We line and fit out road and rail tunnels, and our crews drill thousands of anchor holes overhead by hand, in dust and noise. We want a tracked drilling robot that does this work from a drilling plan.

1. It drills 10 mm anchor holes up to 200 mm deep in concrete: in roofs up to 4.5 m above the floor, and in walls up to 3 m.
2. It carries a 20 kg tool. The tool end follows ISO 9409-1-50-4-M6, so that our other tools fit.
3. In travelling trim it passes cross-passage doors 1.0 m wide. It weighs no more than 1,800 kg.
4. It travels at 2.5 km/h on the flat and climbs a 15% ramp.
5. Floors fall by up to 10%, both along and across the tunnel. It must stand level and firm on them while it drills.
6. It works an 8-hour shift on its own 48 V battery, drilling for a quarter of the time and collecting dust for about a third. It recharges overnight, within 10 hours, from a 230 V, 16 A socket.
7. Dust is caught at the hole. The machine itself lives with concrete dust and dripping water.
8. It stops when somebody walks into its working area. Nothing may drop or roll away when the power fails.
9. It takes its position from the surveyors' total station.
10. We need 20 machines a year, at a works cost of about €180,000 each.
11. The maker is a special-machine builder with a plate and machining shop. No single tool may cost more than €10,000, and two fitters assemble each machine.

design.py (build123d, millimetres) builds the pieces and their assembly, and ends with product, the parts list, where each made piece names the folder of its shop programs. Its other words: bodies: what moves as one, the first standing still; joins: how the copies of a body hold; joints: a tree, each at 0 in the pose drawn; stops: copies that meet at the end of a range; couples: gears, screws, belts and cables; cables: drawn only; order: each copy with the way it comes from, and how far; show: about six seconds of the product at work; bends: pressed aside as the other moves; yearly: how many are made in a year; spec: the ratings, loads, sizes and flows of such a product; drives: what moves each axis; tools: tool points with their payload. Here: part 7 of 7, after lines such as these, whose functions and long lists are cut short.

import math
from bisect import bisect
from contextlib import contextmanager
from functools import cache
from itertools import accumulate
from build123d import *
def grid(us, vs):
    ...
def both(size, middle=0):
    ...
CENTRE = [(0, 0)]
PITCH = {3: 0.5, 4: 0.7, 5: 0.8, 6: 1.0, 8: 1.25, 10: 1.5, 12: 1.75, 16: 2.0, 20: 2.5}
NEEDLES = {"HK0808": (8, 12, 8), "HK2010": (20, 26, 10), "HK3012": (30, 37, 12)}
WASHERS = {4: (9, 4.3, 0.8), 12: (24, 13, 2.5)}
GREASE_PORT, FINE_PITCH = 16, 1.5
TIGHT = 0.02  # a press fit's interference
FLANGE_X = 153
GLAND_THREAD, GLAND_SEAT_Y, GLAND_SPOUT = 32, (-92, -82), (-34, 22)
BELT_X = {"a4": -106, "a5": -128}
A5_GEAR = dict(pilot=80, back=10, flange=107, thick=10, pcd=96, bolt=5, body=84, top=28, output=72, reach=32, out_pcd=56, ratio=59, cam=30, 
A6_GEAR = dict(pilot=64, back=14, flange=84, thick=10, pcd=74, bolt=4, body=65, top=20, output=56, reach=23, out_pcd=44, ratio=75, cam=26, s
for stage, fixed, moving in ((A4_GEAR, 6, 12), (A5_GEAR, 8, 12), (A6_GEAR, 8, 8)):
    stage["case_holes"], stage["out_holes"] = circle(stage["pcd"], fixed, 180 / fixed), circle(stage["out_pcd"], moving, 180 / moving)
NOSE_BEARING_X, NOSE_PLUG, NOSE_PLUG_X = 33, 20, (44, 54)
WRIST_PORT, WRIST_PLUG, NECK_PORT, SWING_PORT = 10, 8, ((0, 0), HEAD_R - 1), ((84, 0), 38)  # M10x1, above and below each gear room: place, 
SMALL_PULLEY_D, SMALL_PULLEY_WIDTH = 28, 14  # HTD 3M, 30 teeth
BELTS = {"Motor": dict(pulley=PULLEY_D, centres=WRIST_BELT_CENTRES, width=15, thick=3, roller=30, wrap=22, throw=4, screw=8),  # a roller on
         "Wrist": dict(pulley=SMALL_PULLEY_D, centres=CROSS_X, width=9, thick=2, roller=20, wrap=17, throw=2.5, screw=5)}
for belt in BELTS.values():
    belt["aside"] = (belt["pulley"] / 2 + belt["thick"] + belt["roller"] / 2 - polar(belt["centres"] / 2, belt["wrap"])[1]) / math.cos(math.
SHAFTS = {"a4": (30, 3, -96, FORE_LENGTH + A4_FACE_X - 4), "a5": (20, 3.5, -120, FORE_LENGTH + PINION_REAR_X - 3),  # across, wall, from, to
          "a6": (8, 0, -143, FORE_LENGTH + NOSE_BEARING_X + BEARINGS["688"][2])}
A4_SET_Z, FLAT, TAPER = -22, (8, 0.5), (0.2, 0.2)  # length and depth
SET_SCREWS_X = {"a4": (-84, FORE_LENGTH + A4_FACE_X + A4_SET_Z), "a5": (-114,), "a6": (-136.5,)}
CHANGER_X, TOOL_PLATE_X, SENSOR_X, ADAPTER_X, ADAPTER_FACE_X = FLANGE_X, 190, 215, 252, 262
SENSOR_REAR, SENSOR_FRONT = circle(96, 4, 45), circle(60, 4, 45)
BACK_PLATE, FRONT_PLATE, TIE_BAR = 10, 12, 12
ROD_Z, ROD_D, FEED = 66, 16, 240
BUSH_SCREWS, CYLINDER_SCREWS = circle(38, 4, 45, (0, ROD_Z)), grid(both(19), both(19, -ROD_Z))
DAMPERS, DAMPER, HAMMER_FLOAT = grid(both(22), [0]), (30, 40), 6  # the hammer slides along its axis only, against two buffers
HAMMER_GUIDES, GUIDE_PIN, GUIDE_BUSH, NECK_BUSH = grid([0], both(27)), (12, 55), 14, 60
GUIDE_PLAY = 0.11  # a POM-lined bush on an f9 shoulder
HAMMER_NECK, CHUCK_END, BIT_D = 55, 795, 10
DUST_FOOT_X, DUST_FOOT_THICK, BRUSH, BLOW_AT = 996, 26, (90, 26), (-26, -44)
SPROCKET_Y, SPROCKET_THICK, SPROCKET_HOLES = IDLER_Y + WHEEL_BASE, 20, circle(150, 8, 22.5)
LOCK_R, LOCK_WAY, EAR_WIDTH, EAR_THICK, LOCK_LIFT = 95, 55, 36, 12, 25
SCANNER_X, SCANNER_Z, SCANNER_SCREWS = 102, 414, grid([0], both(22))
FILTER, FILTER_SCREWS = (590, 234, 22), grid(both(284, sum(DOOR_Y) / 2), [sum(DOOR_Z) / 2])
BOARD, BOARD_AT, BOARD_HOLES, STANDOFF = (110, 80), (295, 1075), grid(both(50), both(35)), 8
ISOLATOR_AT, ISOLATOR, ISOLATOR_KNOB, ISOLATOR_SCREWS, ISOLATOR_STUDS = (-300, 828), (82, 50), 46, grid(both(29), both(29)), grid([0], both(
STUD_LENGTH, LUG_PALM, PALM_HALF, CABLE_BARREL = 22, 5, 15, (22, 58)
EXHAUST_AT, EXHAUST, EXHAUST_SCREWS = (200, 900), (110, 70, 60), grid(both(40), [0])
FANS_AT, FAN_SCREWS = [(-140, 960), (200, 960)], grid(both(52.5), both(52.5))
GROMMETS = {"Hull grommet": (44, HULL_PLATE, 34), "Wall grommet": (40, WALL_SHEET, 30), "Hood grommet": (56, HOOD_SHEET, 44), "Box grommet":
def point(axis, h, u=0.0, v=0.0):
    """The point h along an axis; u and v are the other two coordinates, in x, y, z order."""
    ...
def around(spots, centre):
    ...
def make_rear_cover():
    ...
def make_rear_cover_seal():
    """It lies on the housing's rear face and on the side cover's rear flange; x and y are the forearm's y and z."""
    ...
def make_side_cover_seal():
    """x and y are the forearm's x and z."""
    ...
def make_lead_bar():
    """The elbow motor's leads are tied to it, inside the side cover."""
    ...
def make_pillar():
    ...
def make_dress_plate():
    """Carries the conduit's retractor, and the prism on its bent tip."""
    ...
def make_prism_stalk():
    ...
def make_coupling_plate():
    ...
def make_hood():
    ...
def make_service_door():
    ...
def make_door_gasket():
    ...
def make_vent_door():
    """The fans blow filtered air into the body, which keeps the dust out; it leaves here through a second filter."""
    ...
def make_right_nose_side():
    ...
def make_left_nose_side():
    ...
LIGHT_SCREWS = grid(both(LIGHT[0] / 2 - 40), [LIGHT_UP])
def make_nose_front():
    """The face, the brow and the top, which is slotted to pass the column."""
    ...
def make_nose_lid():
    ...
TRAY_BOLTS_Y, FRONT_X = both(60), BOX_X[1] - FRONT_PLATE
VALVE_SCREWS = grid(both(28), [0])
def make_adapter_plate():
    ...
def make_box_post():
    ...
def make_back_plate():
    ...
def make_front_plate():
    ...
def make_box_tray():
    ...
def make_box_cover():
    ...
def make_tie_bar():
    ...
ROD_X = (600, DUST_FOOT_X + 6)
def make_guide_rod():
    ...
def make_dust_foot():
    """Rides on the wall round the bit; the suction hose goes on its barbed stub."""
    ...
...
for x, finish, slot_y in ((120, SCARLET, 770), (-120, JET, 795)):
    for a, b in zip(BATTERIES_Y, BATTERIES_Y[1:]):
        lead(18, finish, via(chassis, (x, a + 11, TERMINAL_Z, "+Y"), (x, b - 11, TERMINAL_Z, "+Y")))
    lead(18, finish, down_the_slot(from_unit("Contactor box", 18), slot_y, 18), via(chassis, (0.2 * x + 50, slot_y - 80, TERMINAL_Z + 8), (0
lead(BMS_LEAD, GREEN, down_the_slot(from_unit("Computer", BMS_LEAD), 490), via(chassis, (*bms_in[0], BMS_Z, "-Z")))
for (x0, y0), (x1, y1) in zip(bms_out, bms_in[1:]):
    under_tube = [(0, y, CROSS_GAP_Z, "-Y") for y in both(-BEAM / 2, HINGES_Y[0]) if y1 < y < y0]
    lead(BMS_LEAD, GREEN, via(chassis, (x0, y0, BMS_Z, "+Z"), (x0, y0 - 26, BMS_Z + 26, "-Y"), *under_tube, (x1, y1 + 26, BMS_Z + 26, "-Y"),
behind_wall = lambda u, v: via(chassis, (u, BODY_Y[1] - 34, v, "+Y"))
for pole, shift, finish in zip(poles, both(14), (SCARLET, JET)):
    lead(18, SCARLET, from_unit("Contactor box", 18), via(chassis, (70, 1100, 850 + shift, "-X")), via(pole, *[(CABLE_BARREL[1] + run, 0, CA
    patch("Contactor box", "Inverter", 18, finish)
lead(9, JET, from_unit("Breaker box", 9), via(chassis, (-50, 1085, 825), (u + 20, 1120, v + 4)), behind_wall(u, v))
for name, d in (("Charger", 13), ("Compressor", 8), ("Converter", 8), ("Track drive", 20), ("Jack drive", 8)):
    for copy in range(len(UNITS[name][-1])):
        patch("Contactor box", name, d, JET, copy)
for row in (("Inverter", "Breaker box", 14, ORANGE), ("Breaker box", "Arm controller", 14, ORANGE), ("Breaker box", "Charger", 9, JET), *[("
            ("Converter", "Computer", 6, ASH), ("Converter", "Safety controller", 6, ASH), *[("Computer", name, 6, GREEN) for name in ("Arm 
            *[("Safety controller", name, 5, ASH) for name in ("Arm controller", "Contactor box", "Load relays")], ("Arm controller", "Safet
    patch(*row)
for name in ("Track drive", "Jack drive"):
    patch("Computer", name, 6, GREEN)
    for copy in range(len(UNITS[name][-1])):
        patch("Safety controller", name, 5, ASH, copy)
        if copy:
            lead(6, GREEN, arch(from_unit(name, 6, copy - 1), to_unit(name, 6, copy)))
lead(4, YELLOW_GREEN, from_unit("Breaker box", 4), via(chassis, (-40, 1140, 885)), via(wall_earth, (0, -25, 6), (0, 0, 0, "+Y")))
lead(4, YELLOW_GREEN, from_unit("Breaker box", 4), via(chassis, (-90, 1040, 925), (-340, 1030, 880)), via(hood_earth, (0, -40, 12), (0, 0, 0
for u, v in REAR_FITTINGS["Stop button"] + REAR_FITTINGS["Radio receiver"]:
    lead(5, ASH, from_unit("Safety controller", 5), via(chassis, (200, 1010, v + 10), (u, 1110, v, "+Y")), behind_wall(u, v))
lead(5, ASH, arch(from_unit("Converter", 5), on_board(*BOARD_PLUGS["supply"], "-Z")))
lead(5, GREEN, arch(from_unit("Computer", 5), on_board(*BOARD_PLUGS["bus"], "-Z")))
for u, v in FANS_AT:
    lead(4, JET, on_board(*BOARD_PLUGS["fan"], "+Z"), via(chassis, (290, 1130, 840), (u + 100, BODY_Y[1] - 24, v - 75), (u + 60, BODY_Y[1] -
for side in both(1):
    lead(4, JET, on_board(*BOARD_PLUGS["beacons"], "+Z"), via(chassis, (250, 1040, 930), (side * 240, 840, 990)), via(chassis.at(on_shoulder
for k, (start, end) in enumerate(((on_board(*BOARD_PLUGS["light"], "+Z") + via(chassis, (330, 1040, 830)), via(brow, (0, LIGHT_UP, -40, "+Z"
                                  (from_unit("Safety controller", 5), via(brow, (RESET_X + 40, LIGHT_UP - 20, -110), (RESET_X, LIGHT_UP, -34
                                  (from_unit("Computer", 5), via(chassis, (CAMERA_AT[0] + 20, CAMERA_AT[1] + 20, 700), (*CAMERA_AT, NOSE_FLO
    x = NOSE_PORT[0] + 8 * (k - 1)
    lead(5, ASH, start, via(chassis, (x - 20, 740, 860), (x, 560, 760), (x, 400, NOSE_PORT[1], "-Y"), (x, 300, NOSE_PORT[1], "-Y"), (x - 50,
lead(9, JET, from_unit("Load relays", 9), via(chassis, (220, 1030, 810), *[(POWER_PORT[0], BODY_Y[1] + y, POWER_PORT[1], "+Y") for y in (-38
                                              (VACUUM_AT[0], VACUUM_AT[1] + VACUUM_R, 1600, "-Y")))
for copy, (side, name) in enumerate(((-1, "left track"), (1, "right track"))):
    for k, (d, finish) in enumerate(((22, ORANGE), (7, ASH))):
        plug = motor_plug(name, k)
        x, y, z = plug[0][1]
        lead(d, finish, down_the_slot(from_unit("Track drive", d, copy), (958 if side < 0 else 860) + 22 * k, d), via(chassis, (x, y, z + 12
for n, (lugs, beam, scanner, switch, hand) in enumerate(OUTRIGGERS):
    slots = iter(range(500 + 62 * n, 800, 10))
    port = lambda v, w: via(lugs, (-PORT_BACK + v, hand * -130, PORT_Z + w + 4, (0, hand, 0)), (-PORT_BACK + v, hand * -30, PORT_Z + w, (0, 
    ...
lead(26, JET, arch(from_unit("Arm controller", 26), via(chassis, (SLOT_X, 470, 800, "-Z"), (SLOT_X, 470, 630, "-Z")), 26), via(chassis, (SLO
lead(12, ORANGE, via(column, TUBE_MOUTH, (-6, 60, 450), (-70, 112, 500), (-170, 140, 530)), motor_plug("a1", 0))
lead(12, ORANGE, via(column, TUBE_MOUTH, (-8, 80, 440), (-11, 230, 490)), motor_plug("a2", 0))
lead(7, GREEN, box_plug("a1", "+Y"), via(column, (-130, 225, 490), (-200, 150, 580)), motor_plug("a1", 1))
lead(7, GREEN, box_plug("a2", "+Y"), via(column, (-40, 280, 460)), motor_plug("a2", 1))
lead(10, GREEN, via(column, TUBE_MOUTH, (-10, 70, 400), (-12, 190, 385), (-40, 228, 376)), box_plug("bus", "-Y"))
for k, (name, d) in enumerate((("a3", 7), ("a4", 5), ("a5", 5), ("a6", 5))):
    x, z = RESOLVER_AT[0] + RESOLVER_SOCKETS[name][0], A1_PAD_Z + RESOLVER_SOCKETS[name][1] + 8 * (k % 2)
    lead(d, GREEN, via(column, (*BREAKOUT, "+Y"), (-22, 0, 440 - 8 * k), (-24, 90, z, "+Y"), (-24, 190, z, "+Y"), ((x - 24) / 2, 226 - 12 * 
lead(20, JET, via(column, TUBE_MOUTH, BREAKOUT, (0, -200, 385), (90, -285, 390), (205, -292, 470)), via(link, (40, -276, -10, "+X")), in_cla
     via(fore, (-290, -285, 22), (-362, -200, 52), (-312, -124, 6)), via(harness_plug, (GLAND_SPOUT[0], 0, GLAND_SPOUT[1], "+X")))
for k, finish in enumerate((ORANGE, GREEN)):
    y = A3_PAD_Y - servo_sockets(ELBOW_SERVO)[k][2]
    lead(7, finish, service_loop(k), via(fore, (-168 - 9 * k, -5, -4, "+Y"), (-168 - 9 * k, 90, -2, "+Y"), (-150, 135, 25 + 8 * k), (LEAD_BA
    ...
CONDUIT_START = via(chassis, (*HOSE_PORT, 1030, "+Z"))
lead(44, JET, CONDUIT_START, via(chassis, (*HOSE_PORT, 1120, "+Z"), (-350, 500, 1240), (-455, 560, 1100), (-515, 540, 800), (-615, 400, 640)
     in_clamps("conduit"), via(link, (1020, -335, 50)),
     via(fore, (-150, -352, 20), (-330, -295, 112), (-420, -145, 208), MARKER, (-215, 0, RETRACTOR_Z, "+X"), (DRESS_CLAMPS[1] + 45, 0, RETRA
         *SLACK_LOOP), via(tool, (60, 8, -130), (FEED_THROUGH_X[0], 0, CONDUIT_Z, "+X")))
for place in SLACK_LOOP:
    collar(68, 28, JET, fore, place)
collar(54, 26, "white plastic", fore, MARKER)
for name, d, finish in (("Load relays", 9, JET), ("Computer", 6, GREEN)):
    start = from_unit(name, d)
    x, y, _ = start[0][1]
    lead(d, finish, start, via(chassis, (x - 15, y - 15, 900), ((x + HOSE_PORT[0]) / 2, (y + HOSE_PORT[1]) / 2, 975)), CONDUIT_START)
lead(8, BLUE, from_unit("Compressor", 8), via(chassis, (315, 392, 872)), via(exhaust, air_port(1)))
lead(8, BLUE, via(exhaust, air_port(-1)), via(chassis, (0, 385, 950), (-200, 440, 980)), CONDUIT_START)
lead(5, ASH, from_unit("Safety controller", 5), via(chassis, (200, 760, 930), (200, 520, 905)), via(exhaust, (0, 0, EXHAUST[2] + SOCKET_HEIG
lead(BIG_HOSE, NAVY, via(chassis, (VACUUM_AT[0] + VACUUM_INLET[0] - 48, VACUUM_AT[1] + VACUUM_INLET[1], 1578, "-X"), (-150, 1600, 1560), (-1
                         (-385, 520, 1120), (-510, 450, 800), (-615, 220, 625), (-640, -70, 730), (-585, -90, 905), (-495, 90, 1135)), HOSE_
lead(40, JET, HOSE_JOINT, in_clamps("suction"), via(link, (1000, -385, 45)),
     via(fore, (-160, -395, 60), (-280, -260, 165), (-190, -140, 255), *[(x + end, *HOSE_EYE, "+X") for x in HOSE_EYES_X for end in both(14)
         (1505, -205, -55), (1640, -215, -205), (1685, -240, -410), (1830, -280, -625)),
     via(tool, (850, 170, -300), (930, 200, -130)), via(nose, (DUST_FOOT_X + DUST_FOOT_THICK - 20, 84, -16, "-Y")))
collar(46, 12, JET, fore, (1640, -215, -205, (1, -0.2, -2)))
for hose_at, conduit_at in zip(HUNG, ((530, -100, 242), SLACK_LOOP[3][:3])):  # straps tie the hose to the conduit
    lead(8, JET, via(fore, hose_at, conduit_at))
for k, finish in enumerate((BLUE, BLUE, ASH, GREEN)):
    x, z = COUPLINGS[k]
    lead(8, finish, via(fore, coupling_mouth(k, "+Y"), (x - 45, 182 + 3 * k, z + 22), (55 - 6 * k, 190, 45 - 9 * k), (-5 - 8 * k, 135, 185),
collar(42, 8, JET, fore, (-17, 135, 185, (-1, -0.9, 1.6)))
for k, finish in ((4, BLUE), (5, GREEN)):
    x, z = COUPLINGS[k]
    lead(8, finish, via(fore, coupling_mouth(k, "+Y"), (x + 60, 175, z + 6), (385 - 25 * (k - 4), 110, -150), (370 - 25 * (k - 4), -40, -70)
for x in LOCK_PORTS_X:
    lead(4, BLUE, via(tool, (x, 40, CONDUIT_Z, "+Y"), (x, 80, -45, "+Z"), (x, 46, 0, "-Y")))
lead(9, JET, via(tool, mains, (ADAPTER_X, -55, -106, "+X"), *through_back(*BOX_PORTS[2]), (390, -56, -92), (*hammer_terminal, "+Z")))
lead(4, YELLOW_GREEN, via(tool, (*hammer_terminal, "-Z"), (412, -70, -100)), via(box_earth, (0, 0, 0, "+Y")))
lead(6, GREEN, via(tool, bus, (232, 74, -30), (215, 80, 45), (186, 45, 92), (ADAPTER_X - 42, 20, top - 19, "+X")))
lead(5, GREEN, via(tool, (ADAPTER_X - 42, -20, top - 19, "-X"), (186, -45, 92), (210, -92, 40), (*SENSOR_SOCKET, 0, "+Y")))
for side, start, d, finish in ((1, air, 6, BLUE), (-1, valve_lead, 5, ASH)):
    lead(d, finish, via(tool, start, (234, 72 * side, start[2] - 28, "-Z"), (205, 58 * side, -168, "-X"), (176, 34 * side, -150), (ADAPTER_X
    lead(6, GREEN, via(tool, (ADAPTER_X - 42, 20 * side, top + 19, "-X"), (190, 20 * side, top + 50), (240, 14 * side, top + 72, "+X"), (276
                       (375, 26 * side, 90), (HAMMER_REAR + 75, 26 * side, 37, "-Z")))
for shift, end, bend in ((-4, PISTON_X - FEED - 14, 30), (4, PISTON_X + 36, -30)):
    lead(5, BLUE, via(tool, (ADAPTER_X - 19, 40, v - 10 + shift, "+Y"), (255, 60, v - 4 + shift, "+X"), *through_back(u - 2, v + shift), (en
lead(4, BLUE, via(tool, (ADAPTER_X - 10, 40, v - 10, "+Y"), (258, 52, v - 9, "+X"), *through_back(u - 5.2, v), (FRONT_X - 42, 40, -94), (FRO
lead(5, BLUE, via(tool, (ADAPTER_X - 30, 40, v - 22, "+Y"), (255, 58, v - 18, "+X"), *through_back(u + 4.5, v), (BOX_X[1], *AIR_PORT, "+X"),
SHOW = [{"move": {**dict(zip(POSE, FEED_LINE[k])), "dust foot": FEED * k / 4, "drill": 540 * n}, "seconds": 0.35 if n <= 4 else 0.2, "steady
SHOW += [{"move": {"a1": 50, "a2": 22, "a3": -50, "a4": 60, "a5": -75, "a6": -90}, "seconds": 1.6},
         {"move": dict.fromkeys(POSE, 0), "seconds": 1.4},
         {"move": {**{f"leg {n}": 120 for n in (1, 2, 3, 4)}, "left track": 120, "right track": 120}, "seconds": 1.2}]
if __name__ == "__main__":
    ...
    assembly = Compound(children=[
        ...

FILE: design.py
        PLACES["Lead bar"][0] * make_lead_bar(),  # Lead bar-1
        PLACES["Rear cover"][0] * make_rear_cover(),  # Rear cover-1
        PLACES["Rear cover seal"][0] * make_rear_cover_seal(),  # Rear cover seal-1
        PLACES["Side cover seal"][0] * make_side_cover_seal(),  # Side cover seal-1
        PLACES["Harness plug"][0] * make_harness_plug(),  # Harness plug-1
        PLACES["Harness nut"][0] * make_nut(36, GLAND_THREAD, 5),  # Harness nut-1
        PLACES["Coupling plate"][0] * make_coupling_plate(),  # Coupling plate-1
        *[at * make_fitting(26, 44, 3, 24, 16) for at in PLACES["Coupling"]],  # Coupling
        *[at * make_nut(20, 16, 4) for at in PLACES["Coupling nut"]],  # Coupling nut
        *[at * make_pillar() for at in PLACES["Pillar"]],  # Pillar
        PLACES["Dress plate"][0] * make_dress_plate(),  # Dress plate-1
        PLACES["Prism stalk"][0] * make_prism_stalk(),  # Prism stalk-1
        PLACES["Prism"][0] * make_prism(),  # Prism-1
        PLACES["Retractor"][0] * make_retractor(),  # Retractor-1
        PLACES["Changer master"][0] * make_changer_master(),  # Changer master-1
        PLACES["Front plate"][0] * make_front_plate(),  # Front plate-1
        PLACES["Neck bush"][0] * make_plain_bearing(HAMMER_NECK, NECK_BUSH + TIGHT, FRONT_PLATE),  # Neck bush-1
        PLACES["Front grommet"][0] * make_grommet("Front grommet"),  # Front grommet-1
        PLACES["Hammer"][0] * make_hammer(),  # Hammer-1
        PLACES["Chuck"][0] * make_chuck(),  # Chuck-1
        PLACES["Drill bit"][0] * make_drill_bit(),  # Drill bit-1
        PLACES["Linear bush"][0] * make_linear_bush(),  # Linear bush-1
        PLACES["Air cylinder"][0] * make_air_cylinder(),  # Air cylinder-1
        PLACES["Piston rod"][0] * make_piston_rod(),  # Piston rod-1
        *[at * make_tie_bar() for at in PLACES["Tie bar"]],  # Tie bar
        PLACES["Back plate"][0] * make_back_plate(),  # Back plate-1
        *[at * make_plain_bearing(GUIDE_PIN[0], GUIDE_BUSH + TIGHT, BACK_PLATE, GUIDE_PLAY) for at in PLACES["Guide bush"]],  # Guide bush
        *[at * make_shoulder_screw() for at in PLACES["Shoulder screw"]],  # Shoulder screw
        *[at * make_box_post() for at in PLACES["Box post"]],  # Box post
        *[at * make_stop_nut() for at in PLACES["Stop nut"]],  # Stop nut
        *[at * make_grommet("Box grommet") for at in PLACES["Box grommet"]],  # Box grommet
        *[at * make_damper() for at in PLACES["Damper"]],  # Damper
        PLACES["Force sensor"][0] * make_force_sensor(),  # Force sensor-1
        PLACES["Changer plate"][0] * make_changer_plate(),  # Changer plate-1
        PLACES["Adapter plate"][0] * make_adapter_plate(),  # Adapter plate-1
        PLACES["Signal box"][0] * make_box(80, 76, 30, 5, tuple(VALVE_SCREWS)),  # Signal box-1
        PLACES["Valve block"][0] * make_box(80, 66, 38, 5, tuple(VALVE_SCREWS), (1,)),  # Valve block-1
        PLACES["Box tray"][0] * make_box_tray(),  # Box tray-1
        *[at * make_clinch_nut() for at in PLACES["Clinch nut"]],  # Clinch nut
        PLACES["Box cover"][0] * make_box_cover(),  # Box cover-1
        PLACES["Guide rod"][0] * make_guide_rod(),  # Guide rod-1
        PLACES["Dust foot"][0] * make_dust_foot(),  # Dust foot-1
        PLACES["Bit seal"][0] * make_bit_seal(),  # Bit seal-1
        *[at * make_ring(24, 8.4, 2) for at in PLACES["Wide washer"]],  # Wide washer
        PLACES["Brush ring"][0] * make_ring(BRUSH[0], BRUSH[0] - 20, BRUSH[1]),  # Brush ring-1
        PLACES["Hood"][0] * make_hood(),  # Hood-1
        *[at * make_fitting(60, 48, 24, 34) for at in PLACES["Beacon"]],  # Beacon
        PLACES["Hood grommet"][0] * make_grommet("Hood grommet"),  # Hood grommet-1
        PLACES["Hose saddle"][0] * make_hose_saddle(),  # Hose saddle-1
        PLACES["Vent door"][0] * make_vent_door(),  # Vent door-1
        PLACES["Service door"][0] * make_service_door(),  # Service door-1
        *[at * make_door_gasket() for at in PLACES["Door gasket"]],  # Door gasket
        PLACES["Door filter"][0] * make_door_filter(),  # Door filter-1
        PLACES["Floor camera"][0] * make_box(70, 50, 30, 5, tuple(grid(both(24), [0]))),  # Floor camera-1

        PLACES["Nose front"][0] * make_nose_front(),  # Nose front-1
        PLACES["Right nose side"][0] * make_right_nose_side(),  # Right nose side-1
        PLACES["Left nose side"][0] * make_left_nose_side(),  # Left nose side-1
        PLACES["Light bar"][0] * make_light_bar(),  # Light bar-1
        PLACES["Reset button"][0] * make_fitting(34, 14, 3),  # Reset button-1
        PLACES["Nose lid"][0] * make_nose_lid(),  # Nose lid-1
        PLACES["Vacuum drum"][0] * make_vacuum_drum(),  # Vacuum drum-1
        PLACES["Vacuum head"][0] * make_vacuum_head(),  # Vacuum head-1
        PLACES["Vacuum lid"][0] * make_vacuum_lid(),  # Vacuum lid-1
        *[at * make_screw("Button screw", 3, 6) for at in PLACES["Button screw M3x6"]],  # Button screw M3x6
        *[at * make_screw("Button screw", 3, 8) for at in PLACES["Button screw M3x8"]],  # Button screw M3x8
        *[at * make_screw("Button screw", 4, 4) for at in PLACES["Button screw M4x4"]],  # Button screw M4x4
        *[at * make_screw("Button screw", 4, 8) for at in PLACES["Button screw M4x8"]],  # Button screw M4x8
        *[at * make_screw("Button screw", 4, 16) for at in PLACES["Button screw M4x16"]],  # Button screw M4x16
        *[at * make_screw("Button screw", 5, 8) for at in PLACES["Button screw M5x8"]],  # Button screw M5x8
        *[at * make_screw("Button screw", 5, 10) for at in PLACES["Button screw M5x10"]],  # Button screw M5x10
        *[at * make_screw("Button screw", 5, 12) for at in PLACES["Button screw M5x12"]],  # Button screw M5x12
        *[at * make_screw("Button screw", 6, 8) for at in PLACES["Button screw M6x8"]],  # Button screw M6x8
        *[at * make_screw("Button screw", 6, 10) for at in PLACES["Button screw M6x10"]],  # Button screw M6x10
        *[at * make_screw("Button screw", 8, 12) for at in PLACES["Button screw M8x12"]],  # Button screw M8x12
        *[at * make_screw("Button screw", 8, 16) for at in PLACES["Button screw M8x16"]],  # Button screw M8x16
        *[at * make_screw("Button screw", 10, 16) for at in PLACES["Button screw M10x16"]],  # Button screw M10x16
        *[at * make_screw("Cap screw", 3, 6) for at in PLACES["Cap screw M3x6"]],  # Cap screw M3x6
        *[at * make_screw("Cap screw", 4, 16) for at in PLACES["Cap screw M4x16"]],  # Cap screw M4x16
        *[at * make_screw("Cap screw", 5, 8) for at in PLACES["Cap screw M5x8"]],  # Cap screw M5x8
        *[at * make_screw("Cap screw", 5, 12) for at in PLACES["Cap screw M5x12"]],  # Cap screw M5x12
        *[at * make_screw("Cap screw", 5, 16) for at in PLACES["Cap screw M5x16"]],  # Cap screw M5x16
        *[at * make_screw("Cap screw", 5, 20) for at in PLACES["Cap screw M5x20"]],  # Cap screw M5x20
        PLACES["Cap screw M5x25"][0] * make_screw("Cap screw", 5, 25),  # Cap screw M5x25-1
        *[at * make_screw("Cap screw", 5, 40) for at in PLACES["Cap screw M5x40"]],  # Cap screw M5x40
        *[at * make_screw("Cap screw", 5, 45) for at in PLACES["Cap screw M5x45"]],  # Cap screw M5x45
        *[at * make_screw("Cap screw", 5, 50) for at in PLACES["Cap screw M5x50"]],  # Cap screw M5x50
        *[at * make_screw("Cap screw", 6, 12) for at in PLACES["Cap screw M6x12"]],  # Cap screw M6x12
        *[at * make_screw("Cap screw", 6, 16) for at in PLACES["Cap screw M6x16"]],  # Cap screw M6x16
        *[at * make_screw("Cap screw", 6, 20) for at in PLACES["Cap screw M6x20"]],  # Cap screw M6x20
        *[at * make_screw("Cap screw", 6, 25) for at in PLACES["Cap screw M6x25"]],  # Cap screw M6x25
        *[at * make_screw("Cap screw", 6, 30) for at in PLACES["Cap screw M6x30"]],  # Cap screw M6x30
        *[at * make_screw("Cap screw", 6, 60) for at in PLACES["Cap screw M6x60"]],  # Cap screw M6x60
        *[at * make_screw("Cap screw", 8, 16) for at in PLACES["Cap screw M8x16"]],  # Cap screw M8x16
        *[at * make_screw("Cap screw", 8, 20) for at in PLACES["Cap screw M8x20"]],  # Cap screw M8x20
        *[at * make_screw("Cap screw", 8, 25) for at in PLACES["Cap screw M8x25"]],  # Cap screw M8x25
        *[at * make_screw("Cap screw", 8, 30) for at in PLACES["Cap screw M8x30"]],  # Cap screw M8x30
        *[at * make_screw("Cap screw", 8, 70) for at in PLACES["Cap screw M8x70"]],  # Cap screw M8x70
        *[at * make_screw("Cap screw", 10, 25) for at in PLACES["Cap screw M10x25"]],  # Cap screw M10x25
        *[at * make_screw("Cap screw", 10, 30) for at in PLACES["Cap screw M10x30"]],  # Cap screw M10x30
        *[at * make_screw("Cap screw", 10, 35) for at in PLACES["Cap screw M10x35"]],  # Cap screw M10x35
        *[at * make_screw("Cap screw", 10, 65) for at in PLACES["Cap screw M10x65"]],  # Cap screw M10x65
        *[at * make_screw("Cap screw", 12, 25) for at in PLACES["Cap screw M12x25"]],  # Cap screw M12x25
        *[at * make_screw("Cap screw", 12, 40) for at in PLACES["Cap screw M12x40"]],  # Cap screw M12x40
        *[at * make_screw("Cap screw", 12, 45) for at in PLACES["Cap screw M12x45"]],  # Cap screw M12x45
        *[at * make_screw("Cap screw", 12, 55) for at in PLACES["Cap screw M12x55"]],  # Cap screw M12x55
        *[at * make_screw("Cap screw", 12, 140) for at in PLACES["Cap screw M12x140"]],  # Cap screw M12x140
        *[at * make_screw("Cap screw", 20, 50) for at in PLACES["Cap screw M20x50"]],  # Cap screw M20x50
        *[at * make_screw("Hexagon bolt", 16, 80) for at in PLACES["Hexagon bolt M16x80"]],  # Hexagon bolt M16x80
        PLACES["Set screw M4x6"][0] * make_screw("Set screw", 4, 6),  # Set screw M4x6-1
        *[at * make_screw("Set screw", 4, 8) for at in PLACES["Set screw M4x8"]],  # Set screw M4x8
        *[at * make_screw("Set screw", 5, 6) for at in PLACES["Set screw M5x6"]],  # Set screw M5x6
        *[at * make_screw("Set screw", 5, 8) for at in PLACES["Set screw M5x8"]],  # Set screw M5x8
    ])


def threads(axis, d, start, end, spots=CENTRE, male=False, pitch=None):
    return [{"male": male, "d": d, "pitch": pitch or PITCH[d], "from": list(point(axis, start, *s)), "to": list(point(axis, end, *s))} for s in spots]


def made(material, finish, *names):
    return {name: {"folder": name.lower().replace(" ", "_"), "material": material, "finish": finish} for name in names}


def bought(what, finish, material="steel", **parts):
    """One bought unit; each part has its grams, or its grams and its threads."""
    parts = {name.replace("_", " "): size if isinstance(size, tuple) else (size, []) for name, size in parts.items()}
    return {name: {"bought": what, "finish": finish, "material": material, "grams": grams, **({"threads": tapped} if tapped else {})} for name, (grams, tapped) in parts.items()}


WHITE, RED, GREY, DARK, BLACK, STEEL = "#eeeeec paint", "#d6402a paint", "#b4b8b2 paint", "#3a3d44 paint", "black plastic", "steel"
S355, S235, ALLOY, SHEET_ALLOY = "structural steel S355", "mild steel S235", "aluminium 6061-T6", "aluminium 5052-H32"
panel_thread = threads("Z", PANEL_THREAD, 0, -34, male=True, pitch=1.5)
PIECES = {
    **made("ductile iron", WHITE, "Foot", "Column"),
    **made("aluminium A356", WHITE, "Link arm", "Elbow housing", "Extension", "Neck", "Swing housing"),
    **made(ALLOY, WHITE, "Wrist housing", "Belt case", "Pillar", "Box post"),
    **made(ALLOY, "aluminium", "Bearing block", "Bearing disc", "Motor spacer", "Thrust block", "Prism stalk", "Tie bar", "Back plate", "Front plate"),
    **made(ALLOY, DARK, "Adapter plate"),
    **made("aluminium 6063-T6", "aluminium", "Hose rail"),
    **made("PA12", WHITE, "Rear cover", "Side cover", "Belt cover", "Post cap", "Leg guide", "Dust foot"),
    **made(SHEET_ALLOY, WHITE, "Wrist cap", "Shoulder cover", "Elbow cover", "Coupling plate", "Box tray", "Box cover"),
    **made(SHEET_ALLOY, RED, "Nose front", "Right nose side", "Left nose side", "Nose lid"),
    **made(SHEET_ALLOY, GREY, "Hood", "Service door", "Vent door"),
    **made(SHEET_ALLOY, DARK, "Dress plate"),
    **made("alloy steel 42CrMo4", STEEL, "Tool flange", "Hinge pin"),
    **made("case-hardening steel 16MnCr5", STEEL, "Main wheel", "Elbow wheel", "Main pinion", "Elbow pinion"),
    **made("hardened shaft steel", STEEL, "Outer shaft", "Middle shaft", "Inner shaft", "Stub shaft", "Cross shaft"),
    **made("bearing steel 100Cr6", "blackened steel", "Guide rod"),
    **made("steel C45", STEEL, "Roller axle", "Idler axle", "Idler spacer", "Roller spacer", "Slide sleeve", "Pinion cartridge", "Pinion washer", "Cable tube", "Stub spacer", "Near spacer", "Far spacer", "Nose spacer", "Pinion spacer", "Nose ring"),
    **made("steel C45", DARK, "Roller", "Idler"),
    **made("wear steel 450 HB", DARK, "Sprocket"),
    **made("acetal (POM)", "white plastic", "Leg slide"),
    **made("phosphor bronze", "bronze", "Outer steady", "Inner steady"),
    **made("rubber NR", "black rubber", "Sole"),
    **made("rubber EPDM", "black rubber", "Door gasket", "Bit seal"),
    **made("foam", "black rubber", "Side cover seal", "Rear cover seal"),  # closed-cell EPDM
    **made(S355, WHITE, "Hull side", "Bow cheek", "Bow bar", "Seat rib", "Arm seat", "Battery rail", "Battery guide", "Floor rib", "Bulkhead", "Doubler", "Cross tube", "Post", "Post ledge", "Leg", "Leg plug", "Shoe", "Foot plate"),
    **made(S235, DARK, "Hull floor", "Belly cover", "Nose floor", "Carrier gusset", "Carrier plate", "Post clamp", "Scanner guard", "Rail bracket"),
    **made(S235, GREY, "Deck", "Front wall", "Rear wall", "Wall rim"),
    **made(S235, "zinc steel", "Control tray", "Battery stop", "Bearing cover", "Lead bar"),
    **made(S235, "#8b8e98 paint", "Bow plate"),
    **made(S355, DARK, "Carrier arm", "Lower lug", "Upper lug", "Hinge sleeve", "Beam", "Lock ear", "Beam plate", "Frame plate", "Frame web", "Frame mount", "Yoke arm", "Yoke bar"),
    **made("FR4", "green plastic", "Interface board"),
    **{name: {"bought": f"{STANDARDS[kind]} M{d}x{length}"} for name, (kind, d, length) in SCREWS.items()},
    **{f"Bearing {size} {ring}": {"bought": f"BEARING {size}"} for size in ("688", "6804", "6204", "6205") for ring in ("outer", "inner")},
    **{f"Dowel {size}": {"bought": f"ISO2338 {size}"} for size in ("4x16", "5x12", "6x14", "6x16", "10x24", "16x40")},
    **{f"Washer M{d}": {"bought": f"ISO7089 M{d}"} for d in WASHERS}, "Stop nut": {"bought": "ISO7040 M8"},
    "Tension nut": {"bought": "ISO4032 M16"}, "Clinch nut": {"bought": "CLINCH M5"}, "Earth stud": {"bought": "STUD M5x12"}, "Earth nut": {"bought": "ISO4032 M5"}, "Terminal nut": {"bought": "ISO4032 M12"},
    **{name: {"bought": f"rubber grommet for a {size} hole in {panel} plate, bore {bore}", "material": "rubber EPDM", "finish": "black rubber", "grams": round(size * (panel + 7) / 50)} for name, (size, panel, bore) in GROMMETS.items()},
    **bought("rubber edge trim for 6 plate, as a grommet", "black rubber", "rubber EPDM", Edge_trim=28),
    **bought("ring terminal M5, 2.5 mm2, with captive toothed washer", "zinc steel", "copper", Earth_lug=2),
    "Main O ring": {"bought": "O-ring 287.4 x 3", "material": "rubber NBR", "finish": "black rubber", "grams": 8},
    "Elbow O ring": {"bought": "O-ring 227.4 x 3", "material": "rubber NBR", "finish": "black rubber", "grams": 6},
    **bought("flanged ball bearing F688-2RS, 8 x 16 x 5", STEEL, Bearing_F688_outer=3, Bearing_F688_inner=1),
    **{f"Needle cup {size}": {"bought": f"drawn cup needle bearing {size}, {bore} x {outside} x {width}", "finish": STEEL, "material": "steel", "grams": round(bore * width / 18)} for size, (bore, outside, width) in NEEDLES.items()},
    **{f"Shim {size}": {"bought": f"shim washer DIN 988, {size}, packed to 1 to set the mesh", "finish": STEEL, "material": "steel", "grams": 1} for size in ("8x14", "10x16", "26x32")},
    **bought("snap ring SW 20, for a 20 shaft", STEEL, "spring steel", Snap_ring=1),
    **bought("thick washer DIN 7349, 13 x 30 x 6", "zinc steel", Stop_washer=26),
    **bought("T-slot nut DIN 508, M12 x 14", "blackened steel", T_nut=(35, threads("Z", 12, -8, 8))),
    **bought("shoulder screw ISO 7379, 12 x 55, M10", STEEL, Shoulder_screw=(70, threads("Z", 10, 0, -16, male=True))),
    **bought("wrapped plain bush 12 x 14 x 10, POM lined", "bronze", "phosphor bronze", Guide_bush=3),
    **bought("wrapped plain bush 55 x 60 x 12, PTFE lined", "bronze", "phosphor bronze", Neck_bush=42),
    **bought("screw plug DIN 906, M16x1.5", "zinc steel", Grease_plug=(10, threads("Z", GREASE_PORT, 0, -8, male=True, pitch=FINE_PITCH))),
    **bought("screw plug DIN 906, M10x1", "zinc steel", Wrist_plug=(3, threads("Z", WRIST_PORT, 0, -WRIST_PLUG, male=True, pitch=1))),
    **bought("shaft seal G 8 x 12 x 3, for needle cups", "black rubber", "rubber NBR", Sealing_ring=1),
    **bought("screw plug M16x1.5, with 0.3 bar relief valve", "brass", "brass", Relief_plug=(11, threads("Z", GREASE_PORT, 0, -8, male=True, pitch=FINE_PITCH))),
    **bought("screw plug DIN 906, M20x1.5", "zinc steel", Nose_plug=(20, threads("Z", NOSE_PLUG, 0, NOSE_PLUG_X[0] - NOSE_PLUG_X[1], male=True, pitch=FINE_PITCH))),
    **bought("sealed ball bearing 61808-2RS, 40 x 52 x 7", STEEL, Bearing_6808_outer=21, Bearing_6808_inner=13),
    **bought("sealed ball bearing 6008-2RS C3, 40 x 68 x 15", STEEL, Bearing_6008_outer=120, Bearing_6008_inner=75),
    "Circlip": {"bought": "circlip DIN 471, for a 40 shaft", "finish": "blackened steel", "material": "spring steel", "grams": 6, "flexible": True},
    **bought("screw-support angular contact ball bearing 20 x 52 x 28", STEEL, Bearing_2052_outer=210, Bearing_2052_inner=100),
    **bought("AC servo motor 400 V 4.5 kW, 25 N m at standstill and 60 peak, to 5000 rpm, with brake and resolver", "#2c2e33 paint", Main_servo=16000, Main_rotor=6000),
    **bought("AC servo motor 400 V 2.5 kW, 9 N m at standstill and 27 peak, to 5000 rpm, with brake and resolver", "#2c2e33 paint", Elbow_servo=7500, Elbow_rotor=2600),
    **bought("AC servo motor 400 V 0.75 kW, 1.6 N m and 4.8 peak, to 6000 rpm, with brake and resolver", "#2c2e33 paint", Wrist_servo=2000, Wrist_rotor=650),
    **bought("servo motor 48 V 2.5 kW, 9 N m, with brake, encoder and a power plug for 16 mm2", "#2c2e33 paint", Track_servo=6800, Track_rotor=2400),
    **{name: piece for kind, what, grams in (("Main", "hollow cycloidal reducer 3500 N m, 43:1, with main bearings", (22000, 29000, 4600)), ("Elbow", "cycloidal reducer 1300 N m, 47:1, with main bearings", (9000, 11500, 1900)))
       for s in [REDUCERS[kind]] for name, piece in bought(what, WHITE, **{
           f"{kind} reducer case": grams[0], f"{kind} reducer output": (grams[1], threads("Z", 12, s["reach"], s["reach"] - 24, s["out_holes"])),
           f"{kind} reducer input": (grams[2], threads("Z", 6, s["wheel_z"], s["wheel_z"] + 12, s["wheel_holes"]))}).items()},
    **bought("hollow strain wave reducer size 25, 100:1, with crossed-roller bearing", WHITE, A4_gear_case=1100, A4_gear_output=700, A4_gear_input=(450, threads("X", 5, 15, 21, [(0, A4_SET_Z)]))),
    **bought("cycloidal reducer 140 N m, 59:1, with crossed-roller bearing", WHITE, A5_gear_case=580, A5_gear_output=(1050, threads("Z", 5, A5_GEAR["reach"], A5_GEAR["reach"] - 12, A5_GEAR["out_holes"])), A5_gear_input=160),
    **bought("cycloidal reducer 50 N m, 75:1, with a main bearing for 140 N m of tilt and 280 peak", WHITE, A6_gear_case=400, A6_gear_output=(480, threads("Z", 5, A6_GEAR["reach"], A6_GEAR["reach"] - 12, A6_GEAR["out_holes"])), A6_gear_input=90),
    **bought("straight mitre gear, module 1, 20 teeth, hardened", STEEL, Mitre_pinion=14, Mitre_wheel=14),
    **bought("straight bevel gear, module 1.25, 40 teeth, hardened", STEEL, Bevel_wheel=85),
    **bought("straight bevel pinion on a hollow shank, module 1.25, 20 teeth, hardened", STEEL, Bevel_pinion=260),
    **{name: piece for axis in BELT_X for name, piece in {
        **bought(f"timing pulley HTD 5M-15, 32 teeth, bore {SHAFTS[axis][0]}", "aluminium", "aluminium", **{f"{axis.upper()} shaft pulley": (75, threads("X", 5, SHAFTS[axis][0] / 2, PULLEY_HUB[0] / 2, [(0, PULLEY_SET_Z[axis])]))}),
        **bought(f"timing pulley HTD 5M-15, 32 teeth, bore 14 with keyway, hub {BELT_X[axis] - MOTOR_HUB_X}", "aluminium", "aluminium", **{f"{axis.upper()} motor pulley": (120, threads("X", 5, -7, -15, [(0, MOTOR_HUB_X - BELT_X[axis] + 7)]))}),
        **bought(f"eccentric tensioning roller 30 x 16, on a {ROLLER_LIFTS[axis]} post", STEEL, **{
            f"{axis.upper()} tension hub": (40 + 3 * ROLLER_LIFTS[axis], threads("Z", 8, 0, 14, [(BELTS["Motor"]["throw"], 0)])), f"{axis.upper()} tension roller": 35})}.items()},
    **bought("eccentric tensioning roller 20 x 10", STEEL, A6_tension_hub=15, A6_tension_roller=10),
    **bought("timing pulley HTD 3M-9, 30 teeth, bore 8", "aluminium", "aluminium", Wrist_pulley=(22, threads("X", 4, 4, SMALL_PULLEY_D / 2, [(0, SMALL_PULLEY_WIDTH / 2)]))),
    **bought("timing belt 335-5M-15", "black rubber", "rubber", Motor_belt=20),
    **bought("timing belt 249-3M-9", "black rubber", "rubber", Wrist_belt=6),
    **bought("metal bellows coupling 10 N m, 14 with keyway to 8, 1 mm end float", STEEL, Shaft_coupling=(120, threads("X", 4, -7, -COUPLING_R, [(0, COUPLING_SET_X)]) + threads("X", 4, 4, COUPLING_R, [(0, *SET_SCREWS_X["a6"])]))),
    **bought("radial shaft seal 55 x 72 x 8", "black rubber", "rubber NBR", Shaft_seal=25),
    **bought("sealing cap 72 x 9", "black rubber", "rubber NBR", Sealing_cap=35),
    **bought("planetary hub gearbox 1000 N m, 50:1, with tapered roller bearings", DARK, Hub_spindle=12000, Hub_drum=(7000, threads("Z", 10, SPROCKET_SEAT, SPROCKET_SEAT - 12, SPROCKET_HOLES)), Hub_sun=1400),
    **bought("rubber track belt 180 x 72 x 42, with steel cores", "#6d6a66 rubber", "rubber", Track_belt=34000),
    **bought("lead screw Tr24x5 with machined ends and bronze flange nut", STEEL, Jack_screw=(2130, threads("Z", 20, JOURNAL_TOP + 11, JOURNAL_TOP, male=True, pitch=1) + threads("Z", 12, SCREW_END, SCREW_END + 24)), Jack_nut=380),
    **bought("lock nut KM4, M20x1", STEEL, Lock_nut=(25, threads("Z", 20, 0, 8, pitch=1))),
    **bought("geared servo motor 48 V 400 W, 20:1, with brake and absolute multi-turn encoder", "#2c2e33 paint", Jack_motor=3300, Jack_output=250),
    **bought("flanged bronze bush 40 x 48 x 40", "bronze", "phosphor bronze", Hinge_bush=220),
    **bought("sprung indexing plunger M16x1.5, pin 10, stroke 25", "blackened steel", Plunger_body=(45, threads("Z", 16, EAR_THICK, 0, male=True, pitch=1.5)), Plunger_pin=55),
    **bought("inductive safety switch 24 V 1 W, two channels, 2 mm sensing distance", "#f2d400 plastic", "PA6", Beam_switch=40),
    **bought("screw-on strain sensor 24 V 1 W, two channels, for outrigger loads", "blackened steel", Load_gauge=130),
    **bought("cable strap clip, hook and loop", BLACK, "PA6", Cable_strap=10),
    **bought("safety laser scanner 24 V 4 W, 275 degrees", "#f2d400 plastic", "aluminium", Scanner_base=(380, threads("Z", 5, 0, 10, SCANNER_SCREWS))),
    **bought("safety laser scanner 24 V 4 W, 275 degrees", "#9a9ca0 plastic", "PC", Scanner_head=200),
    **bought("safety laser scanner 24 V 4 W, 275 degrees", BLACK, "PC", Scanner_optics=90),
    **bought("LiFePO4 battery module 51.2 V 120 Ah, 352 x 340 x 240, with BMS, fuse and thermistor", "#30343a paint", Battery=54000),
    **bought("self-adhesive felt strip 20 x 3", "black felt", "felt", Felt_strip=3),
    **bought("self-adhesive closed-cell EPDM foam sealing strip 25 x 3", "black rubber", "foam", Hood_seal=18),
    **bought("six-axis servo drive controller 400 V 12 kVA, with brake outputs, STO, and safe position monitoring over a safety bus", DARK, Arm_controller=26000),
    **bought("inverter 48 V to 3 x 400 V, 20 kVA, with fan and thermal cut-out", "#2a4f8a paint", Inverter=55000),
    **bought("battery charger 230 V to 56 V, 3 kW, with fan and thermal cut-out", "aluminium", "aluminium", Charger=7000),
    **bought("oil-free compressor 48 V 500 W, 8 bar, with 2 L receiver", DARK, Compressor=12000),
    **bought("servo drive 48 V 150 A peak, with brake output and STO", "aluminium", "aluminium", Track_drive=2200),
    **bought("servo drive 48 V 25 A peak, with brake output and STO", "aluminium", "aluminium", Jack_drive=400),
    **bought("industrial computer 24 V 60 W, with radio link and tilt sensor", DARK, "aluminium", Computer=2800),
    **bought("two-channel safety controller 24 V 6 W, with safety bus and four analogue inputs", "#f2d400 plastic", "PC", Safety_controller=1000),
    **bought("converter 48 V to 24 V, 480 W", "aluminium", "aluminium", Converter=900),
    **bought("contactor box 48 V 400 A, with two contactors, main fuse, branch fuses and precharge", BLACK, "PA6", Contactor_box=3000),
    **bought("relay box, two channels 230 V 16 A, with soft start, bus and safety input", "#9a9ca0 plastic", "PC", Load_relays=500),
    **bought("breaker box 400 V, with 30 mA RCDs, 20 A and 16 A fuses and earth bar", "#9a9ca0 plastic", "PC", Breaker_box=1100),
    **bought("resolver converter box 24 V 5 W, six axes in two channels, with turn counters", "#2c2e33 paint", "aluminium", Resolver_box=700),
    **bought("emergency stop button 22 mm, two NC contacts", "red plastic", "PA6", Stop_button=(70, panel_thread)),
    **bought("safety radio receiver 24 V 3 W, two channels", BLACK, "PA6", Radio_receiver=(150, panel_thread)),
    **bought("cordless radio pendant with safety stop and magnet back", "#f2d400 plastic", "PA6", Pendant=650),
    **bought("battery isolator switch 48 V 400 A, flange mounted, with sealed face and M12 studs", "red plastic", "PA6",
             Isolator=(620, threads("Z", 5, 0, -14, ISOLATOR_SCREWS) + threads("Z", 12, -ISOLATOR[1], -ISOLATOR[1] - STUD_LENGTH, ISOLATOR_STUDS, male=True))),
    **bought("tubular cable lug 120 mm2, M12", "zinc steel", "copper", Cable_lug=85),
    **bought("safety exhaust valve 24 V 4 W, G1/4, two monitored channels, with soft start and silencer", "aluminium", "aluminium", Exhaust_valve=(950, threads("Z", 5, 0, 14, EXHAUST_SCREWS))),
    **bought("charging socket 230 V 16 A, with cap", "blue plastic", "PA6", Charging_socket=(120, panel_thread)),
    **bought("amber LED beacon 24 V 3 W", "#ff9c1a plastic", "PC", Beacon=(80, panel_thread)),

    **bought("reset push button 22 mm", "chrome", Reset_button=(50, panel_thread)),
    **bought("bulkhead coupling M16x1.5, for air or leads", "chrome", "brass", Coupling=(70, threads("Z", 16, 0, -24, male=True, pitch=1.5))),
    **bought("ring nut M22x1.5", BLACK, "PA6", Panel_nut=(4, threads("Z", PANEL_THREAD, 0, 6, pitch=1.5))),
    **bought("lock nut M16x1.5", "chrome", "brass", Coupling_nut=(6, threads("Z", 16, 0, 4, pitch=1.5))),
    **bought("angled bulkhead plug M32x1.5, for power and resolvers", "chrome", "aluminium", Harness_plug=(160, threads("Z", GLAND_THREAD, 0, -GLAND_DEEP, male=True, pitch=FINE_PITCH))),
    **bought("lock nut M32x1.5", "chrome", "brass", Harness_nut=(15, threads("Z", GLAND_THREAD, 0, 5, pitch=FINE_PITCH))),
    **bought("split sealing grommet for a 47 bore and a 26 cable", "black rubber", "rubber EPDM", Tube_seal=17),
    **bought("male-female spacer M3 x 8", "brass", "brass", Standoff=(2, threads("Z", 3, 0, -4, male=True) + threads("Z", 3, STANDOFF, STANDOFF - 6))),
    **bought("fan 120 mm 24 V 6 W", BLACK, "PBT-GF30", Fan=(260, threads("Z", 4, 0, 38, FAN_SCREWS))),
    **bought("louvred fan filter 120, with F7 mat", "#9a9ca0 plastic", "ABS", Fan_filter=110),
    **bought("filter cassette 590 x 234 x 22, G4", "#9a9ca0 plastic", "PP", Door_filter=(600, threads("Z", 5, 0, FILTER[2], FILTER_SCREWS))),
    **bought("LED light bar 24 V 18 W", "white plastic", "aluminium", Light_bar=(900, threads("Z", 6, 0, 14, [(x, 0) for x, _ in LIGHT_SCREWS]))),
    **bought("camera 24 V 3 W", "aluminium", "aluminium", Floor_camera=(200, threads("Z", 5, 0, 14, grid(both(24), [0])))),
    **bought("fieldbus signal box 24 V 2 W", "#1d2a24 plastic", "PA6", Signal_box=(220, threads("Z", 5, 0, 14, VALVE_SCREWS))),
    **bought("solenoid valve block 24 V 3 W, with regulator", "#27508f plastic", "aluminium", Valve_block=(380, threads("Z", 5, 0, 14, VALVE_SCREWS))),
    **bought("cyclone dust extractor 230 V 2.2 kW", "#1f3f66 paint", Vacuum_drum=22000),
    **bought("cyclone dust extractor 230 V 2.2 kW", "#e0641c paint", Vacuum_head=14000),
    **bought("cyclone dust extractor 230 V 2.2 kW", BLACK, "PP", Vacuum_lid=1500),
    **bought("sprung conduit retractor, size 48, with two hose eyes", BLACK, "PA6", Retractor=2050),
    **bought("stacked hose clamps 20, 44 and 40, on a foot plate", BLACK, "PP", Hose_clamp=260),
    **bought("hose clamp 60, on a foot plate", BLACK, "PP", Hose_saddle=140),
    **bought("band clamp clip with conduit holder, size 48", BLACK, "PA6", Band_clamp=300),
    **bought("360 degree survey prism", "#7a3018 plastic", "glass", Prism=(320, threads("Z", 8, 0, -12, male=True))),
    **bought("pneumatic tool changer 25 kg, ISO 9409-1-50-4-M6, with spring-held lock, lock valve and modules for 230 V, bus and air", "aluminium", "aluminium", Changer_master=850, Changer_plate=580),
    **bought("force and torque sensor 24 V 2 W, 1200 N", DARK, "aluminium", Force_sensor=(850, threads("X", 6, SENSOR_X, SENSOR_X + 14, SENSOR_REAR) + threads("X", 6, ADAPTER_X, ADAPTER_X - 14, SENSOR_FRONT))),
    **bought("rubber buffer 30 x 40, 55 Shore A, M8 stud and nut", "black rubber", "rubber NR", Damper=(55, threads("Z", 8, 0, 13) + threads("Z", 8, DAMPER[1], DAMPER[1] + DAMPER_STUD, male=True))),
    **bought("rotary hammer motor unit 230 V 850 W, 3.4 J, with SDS-plus bit 10 x 300", "#24262a plastic", "aluminium", Hammer=(3900, threads("X", 8, HAMMER_REAR, HAMMER_REAR + 24, DAMPERS) + threads("X", 10, HAMMER_REAR, HAMMER_REAR + 20, HAMMER_GUIDES)), Chuck=600),
    **bought("rotary hammer motor unit 230 V 850 W, 3.4 J, with SDS-plus bit 10 x 300", STEEL, Drill_bit=120),
    **bought("air cylinder 40 x 240, rod 16, with sprung rod lock that opens at 3 bar", "blackened steel", "aluminium", Air_cylinder=(1350, threads("X", 6, FRONT_X, FRONT_X - 16, around(CYLINDER_SCREWS, (0, ROD_Z)))), Piston_rod=(715, threads("X", 8, ROD_X[1], ROD_X[1] - 18))),
    **bought("flanged linear ball bush LMF16LUU", STEEL, Linear_bush=190),
    **bought("wide washer 8.4 x 24 x 2", STEEL, Wide_washer=6),
    **bought("cable gland M22x1.5, with cord grip", BLACK, "PA6", Cable_gland=(12, panel_thread)),
    **bought("brush ring 90 x 26", BLACK, "PA6", Brush_ring=40),
}

product = {
    "name": "Tracked tunnel drilling robot",
    "yearly": 20,
    "pieces": PIECES,
    "bodies": BODIES,
    "joins": JOINS,
    "joints": JOINTS,
    "stops": STOPS,
    "couples": COUPLES,
    "bends": [[bit_seal, chuck]],
    "drives": DRIVES,
    "tools": [{"on": "Tool flange-1", "at": spot(TOOL, FLANGE_X, 0, 0), "payload_kg": 20}],
    "cables": CABLES,
    "order": ORDER,
    "show": SHOW,
    "spec": {"grams": 1630000, "volts": 48, "run_hours": 8,
             "flows": [{"of": "air", "bar": 0.2, "in": spot(TOOL, DUST_FOOT_X + DUST_FOOT_THICK - 6, 14, 0), "out": spot(TOOL, DUST_FOOT_X + DUST_FOOT_THICK - 20, 80, -16), "bore": 12}]},  # suction, not pressure
}
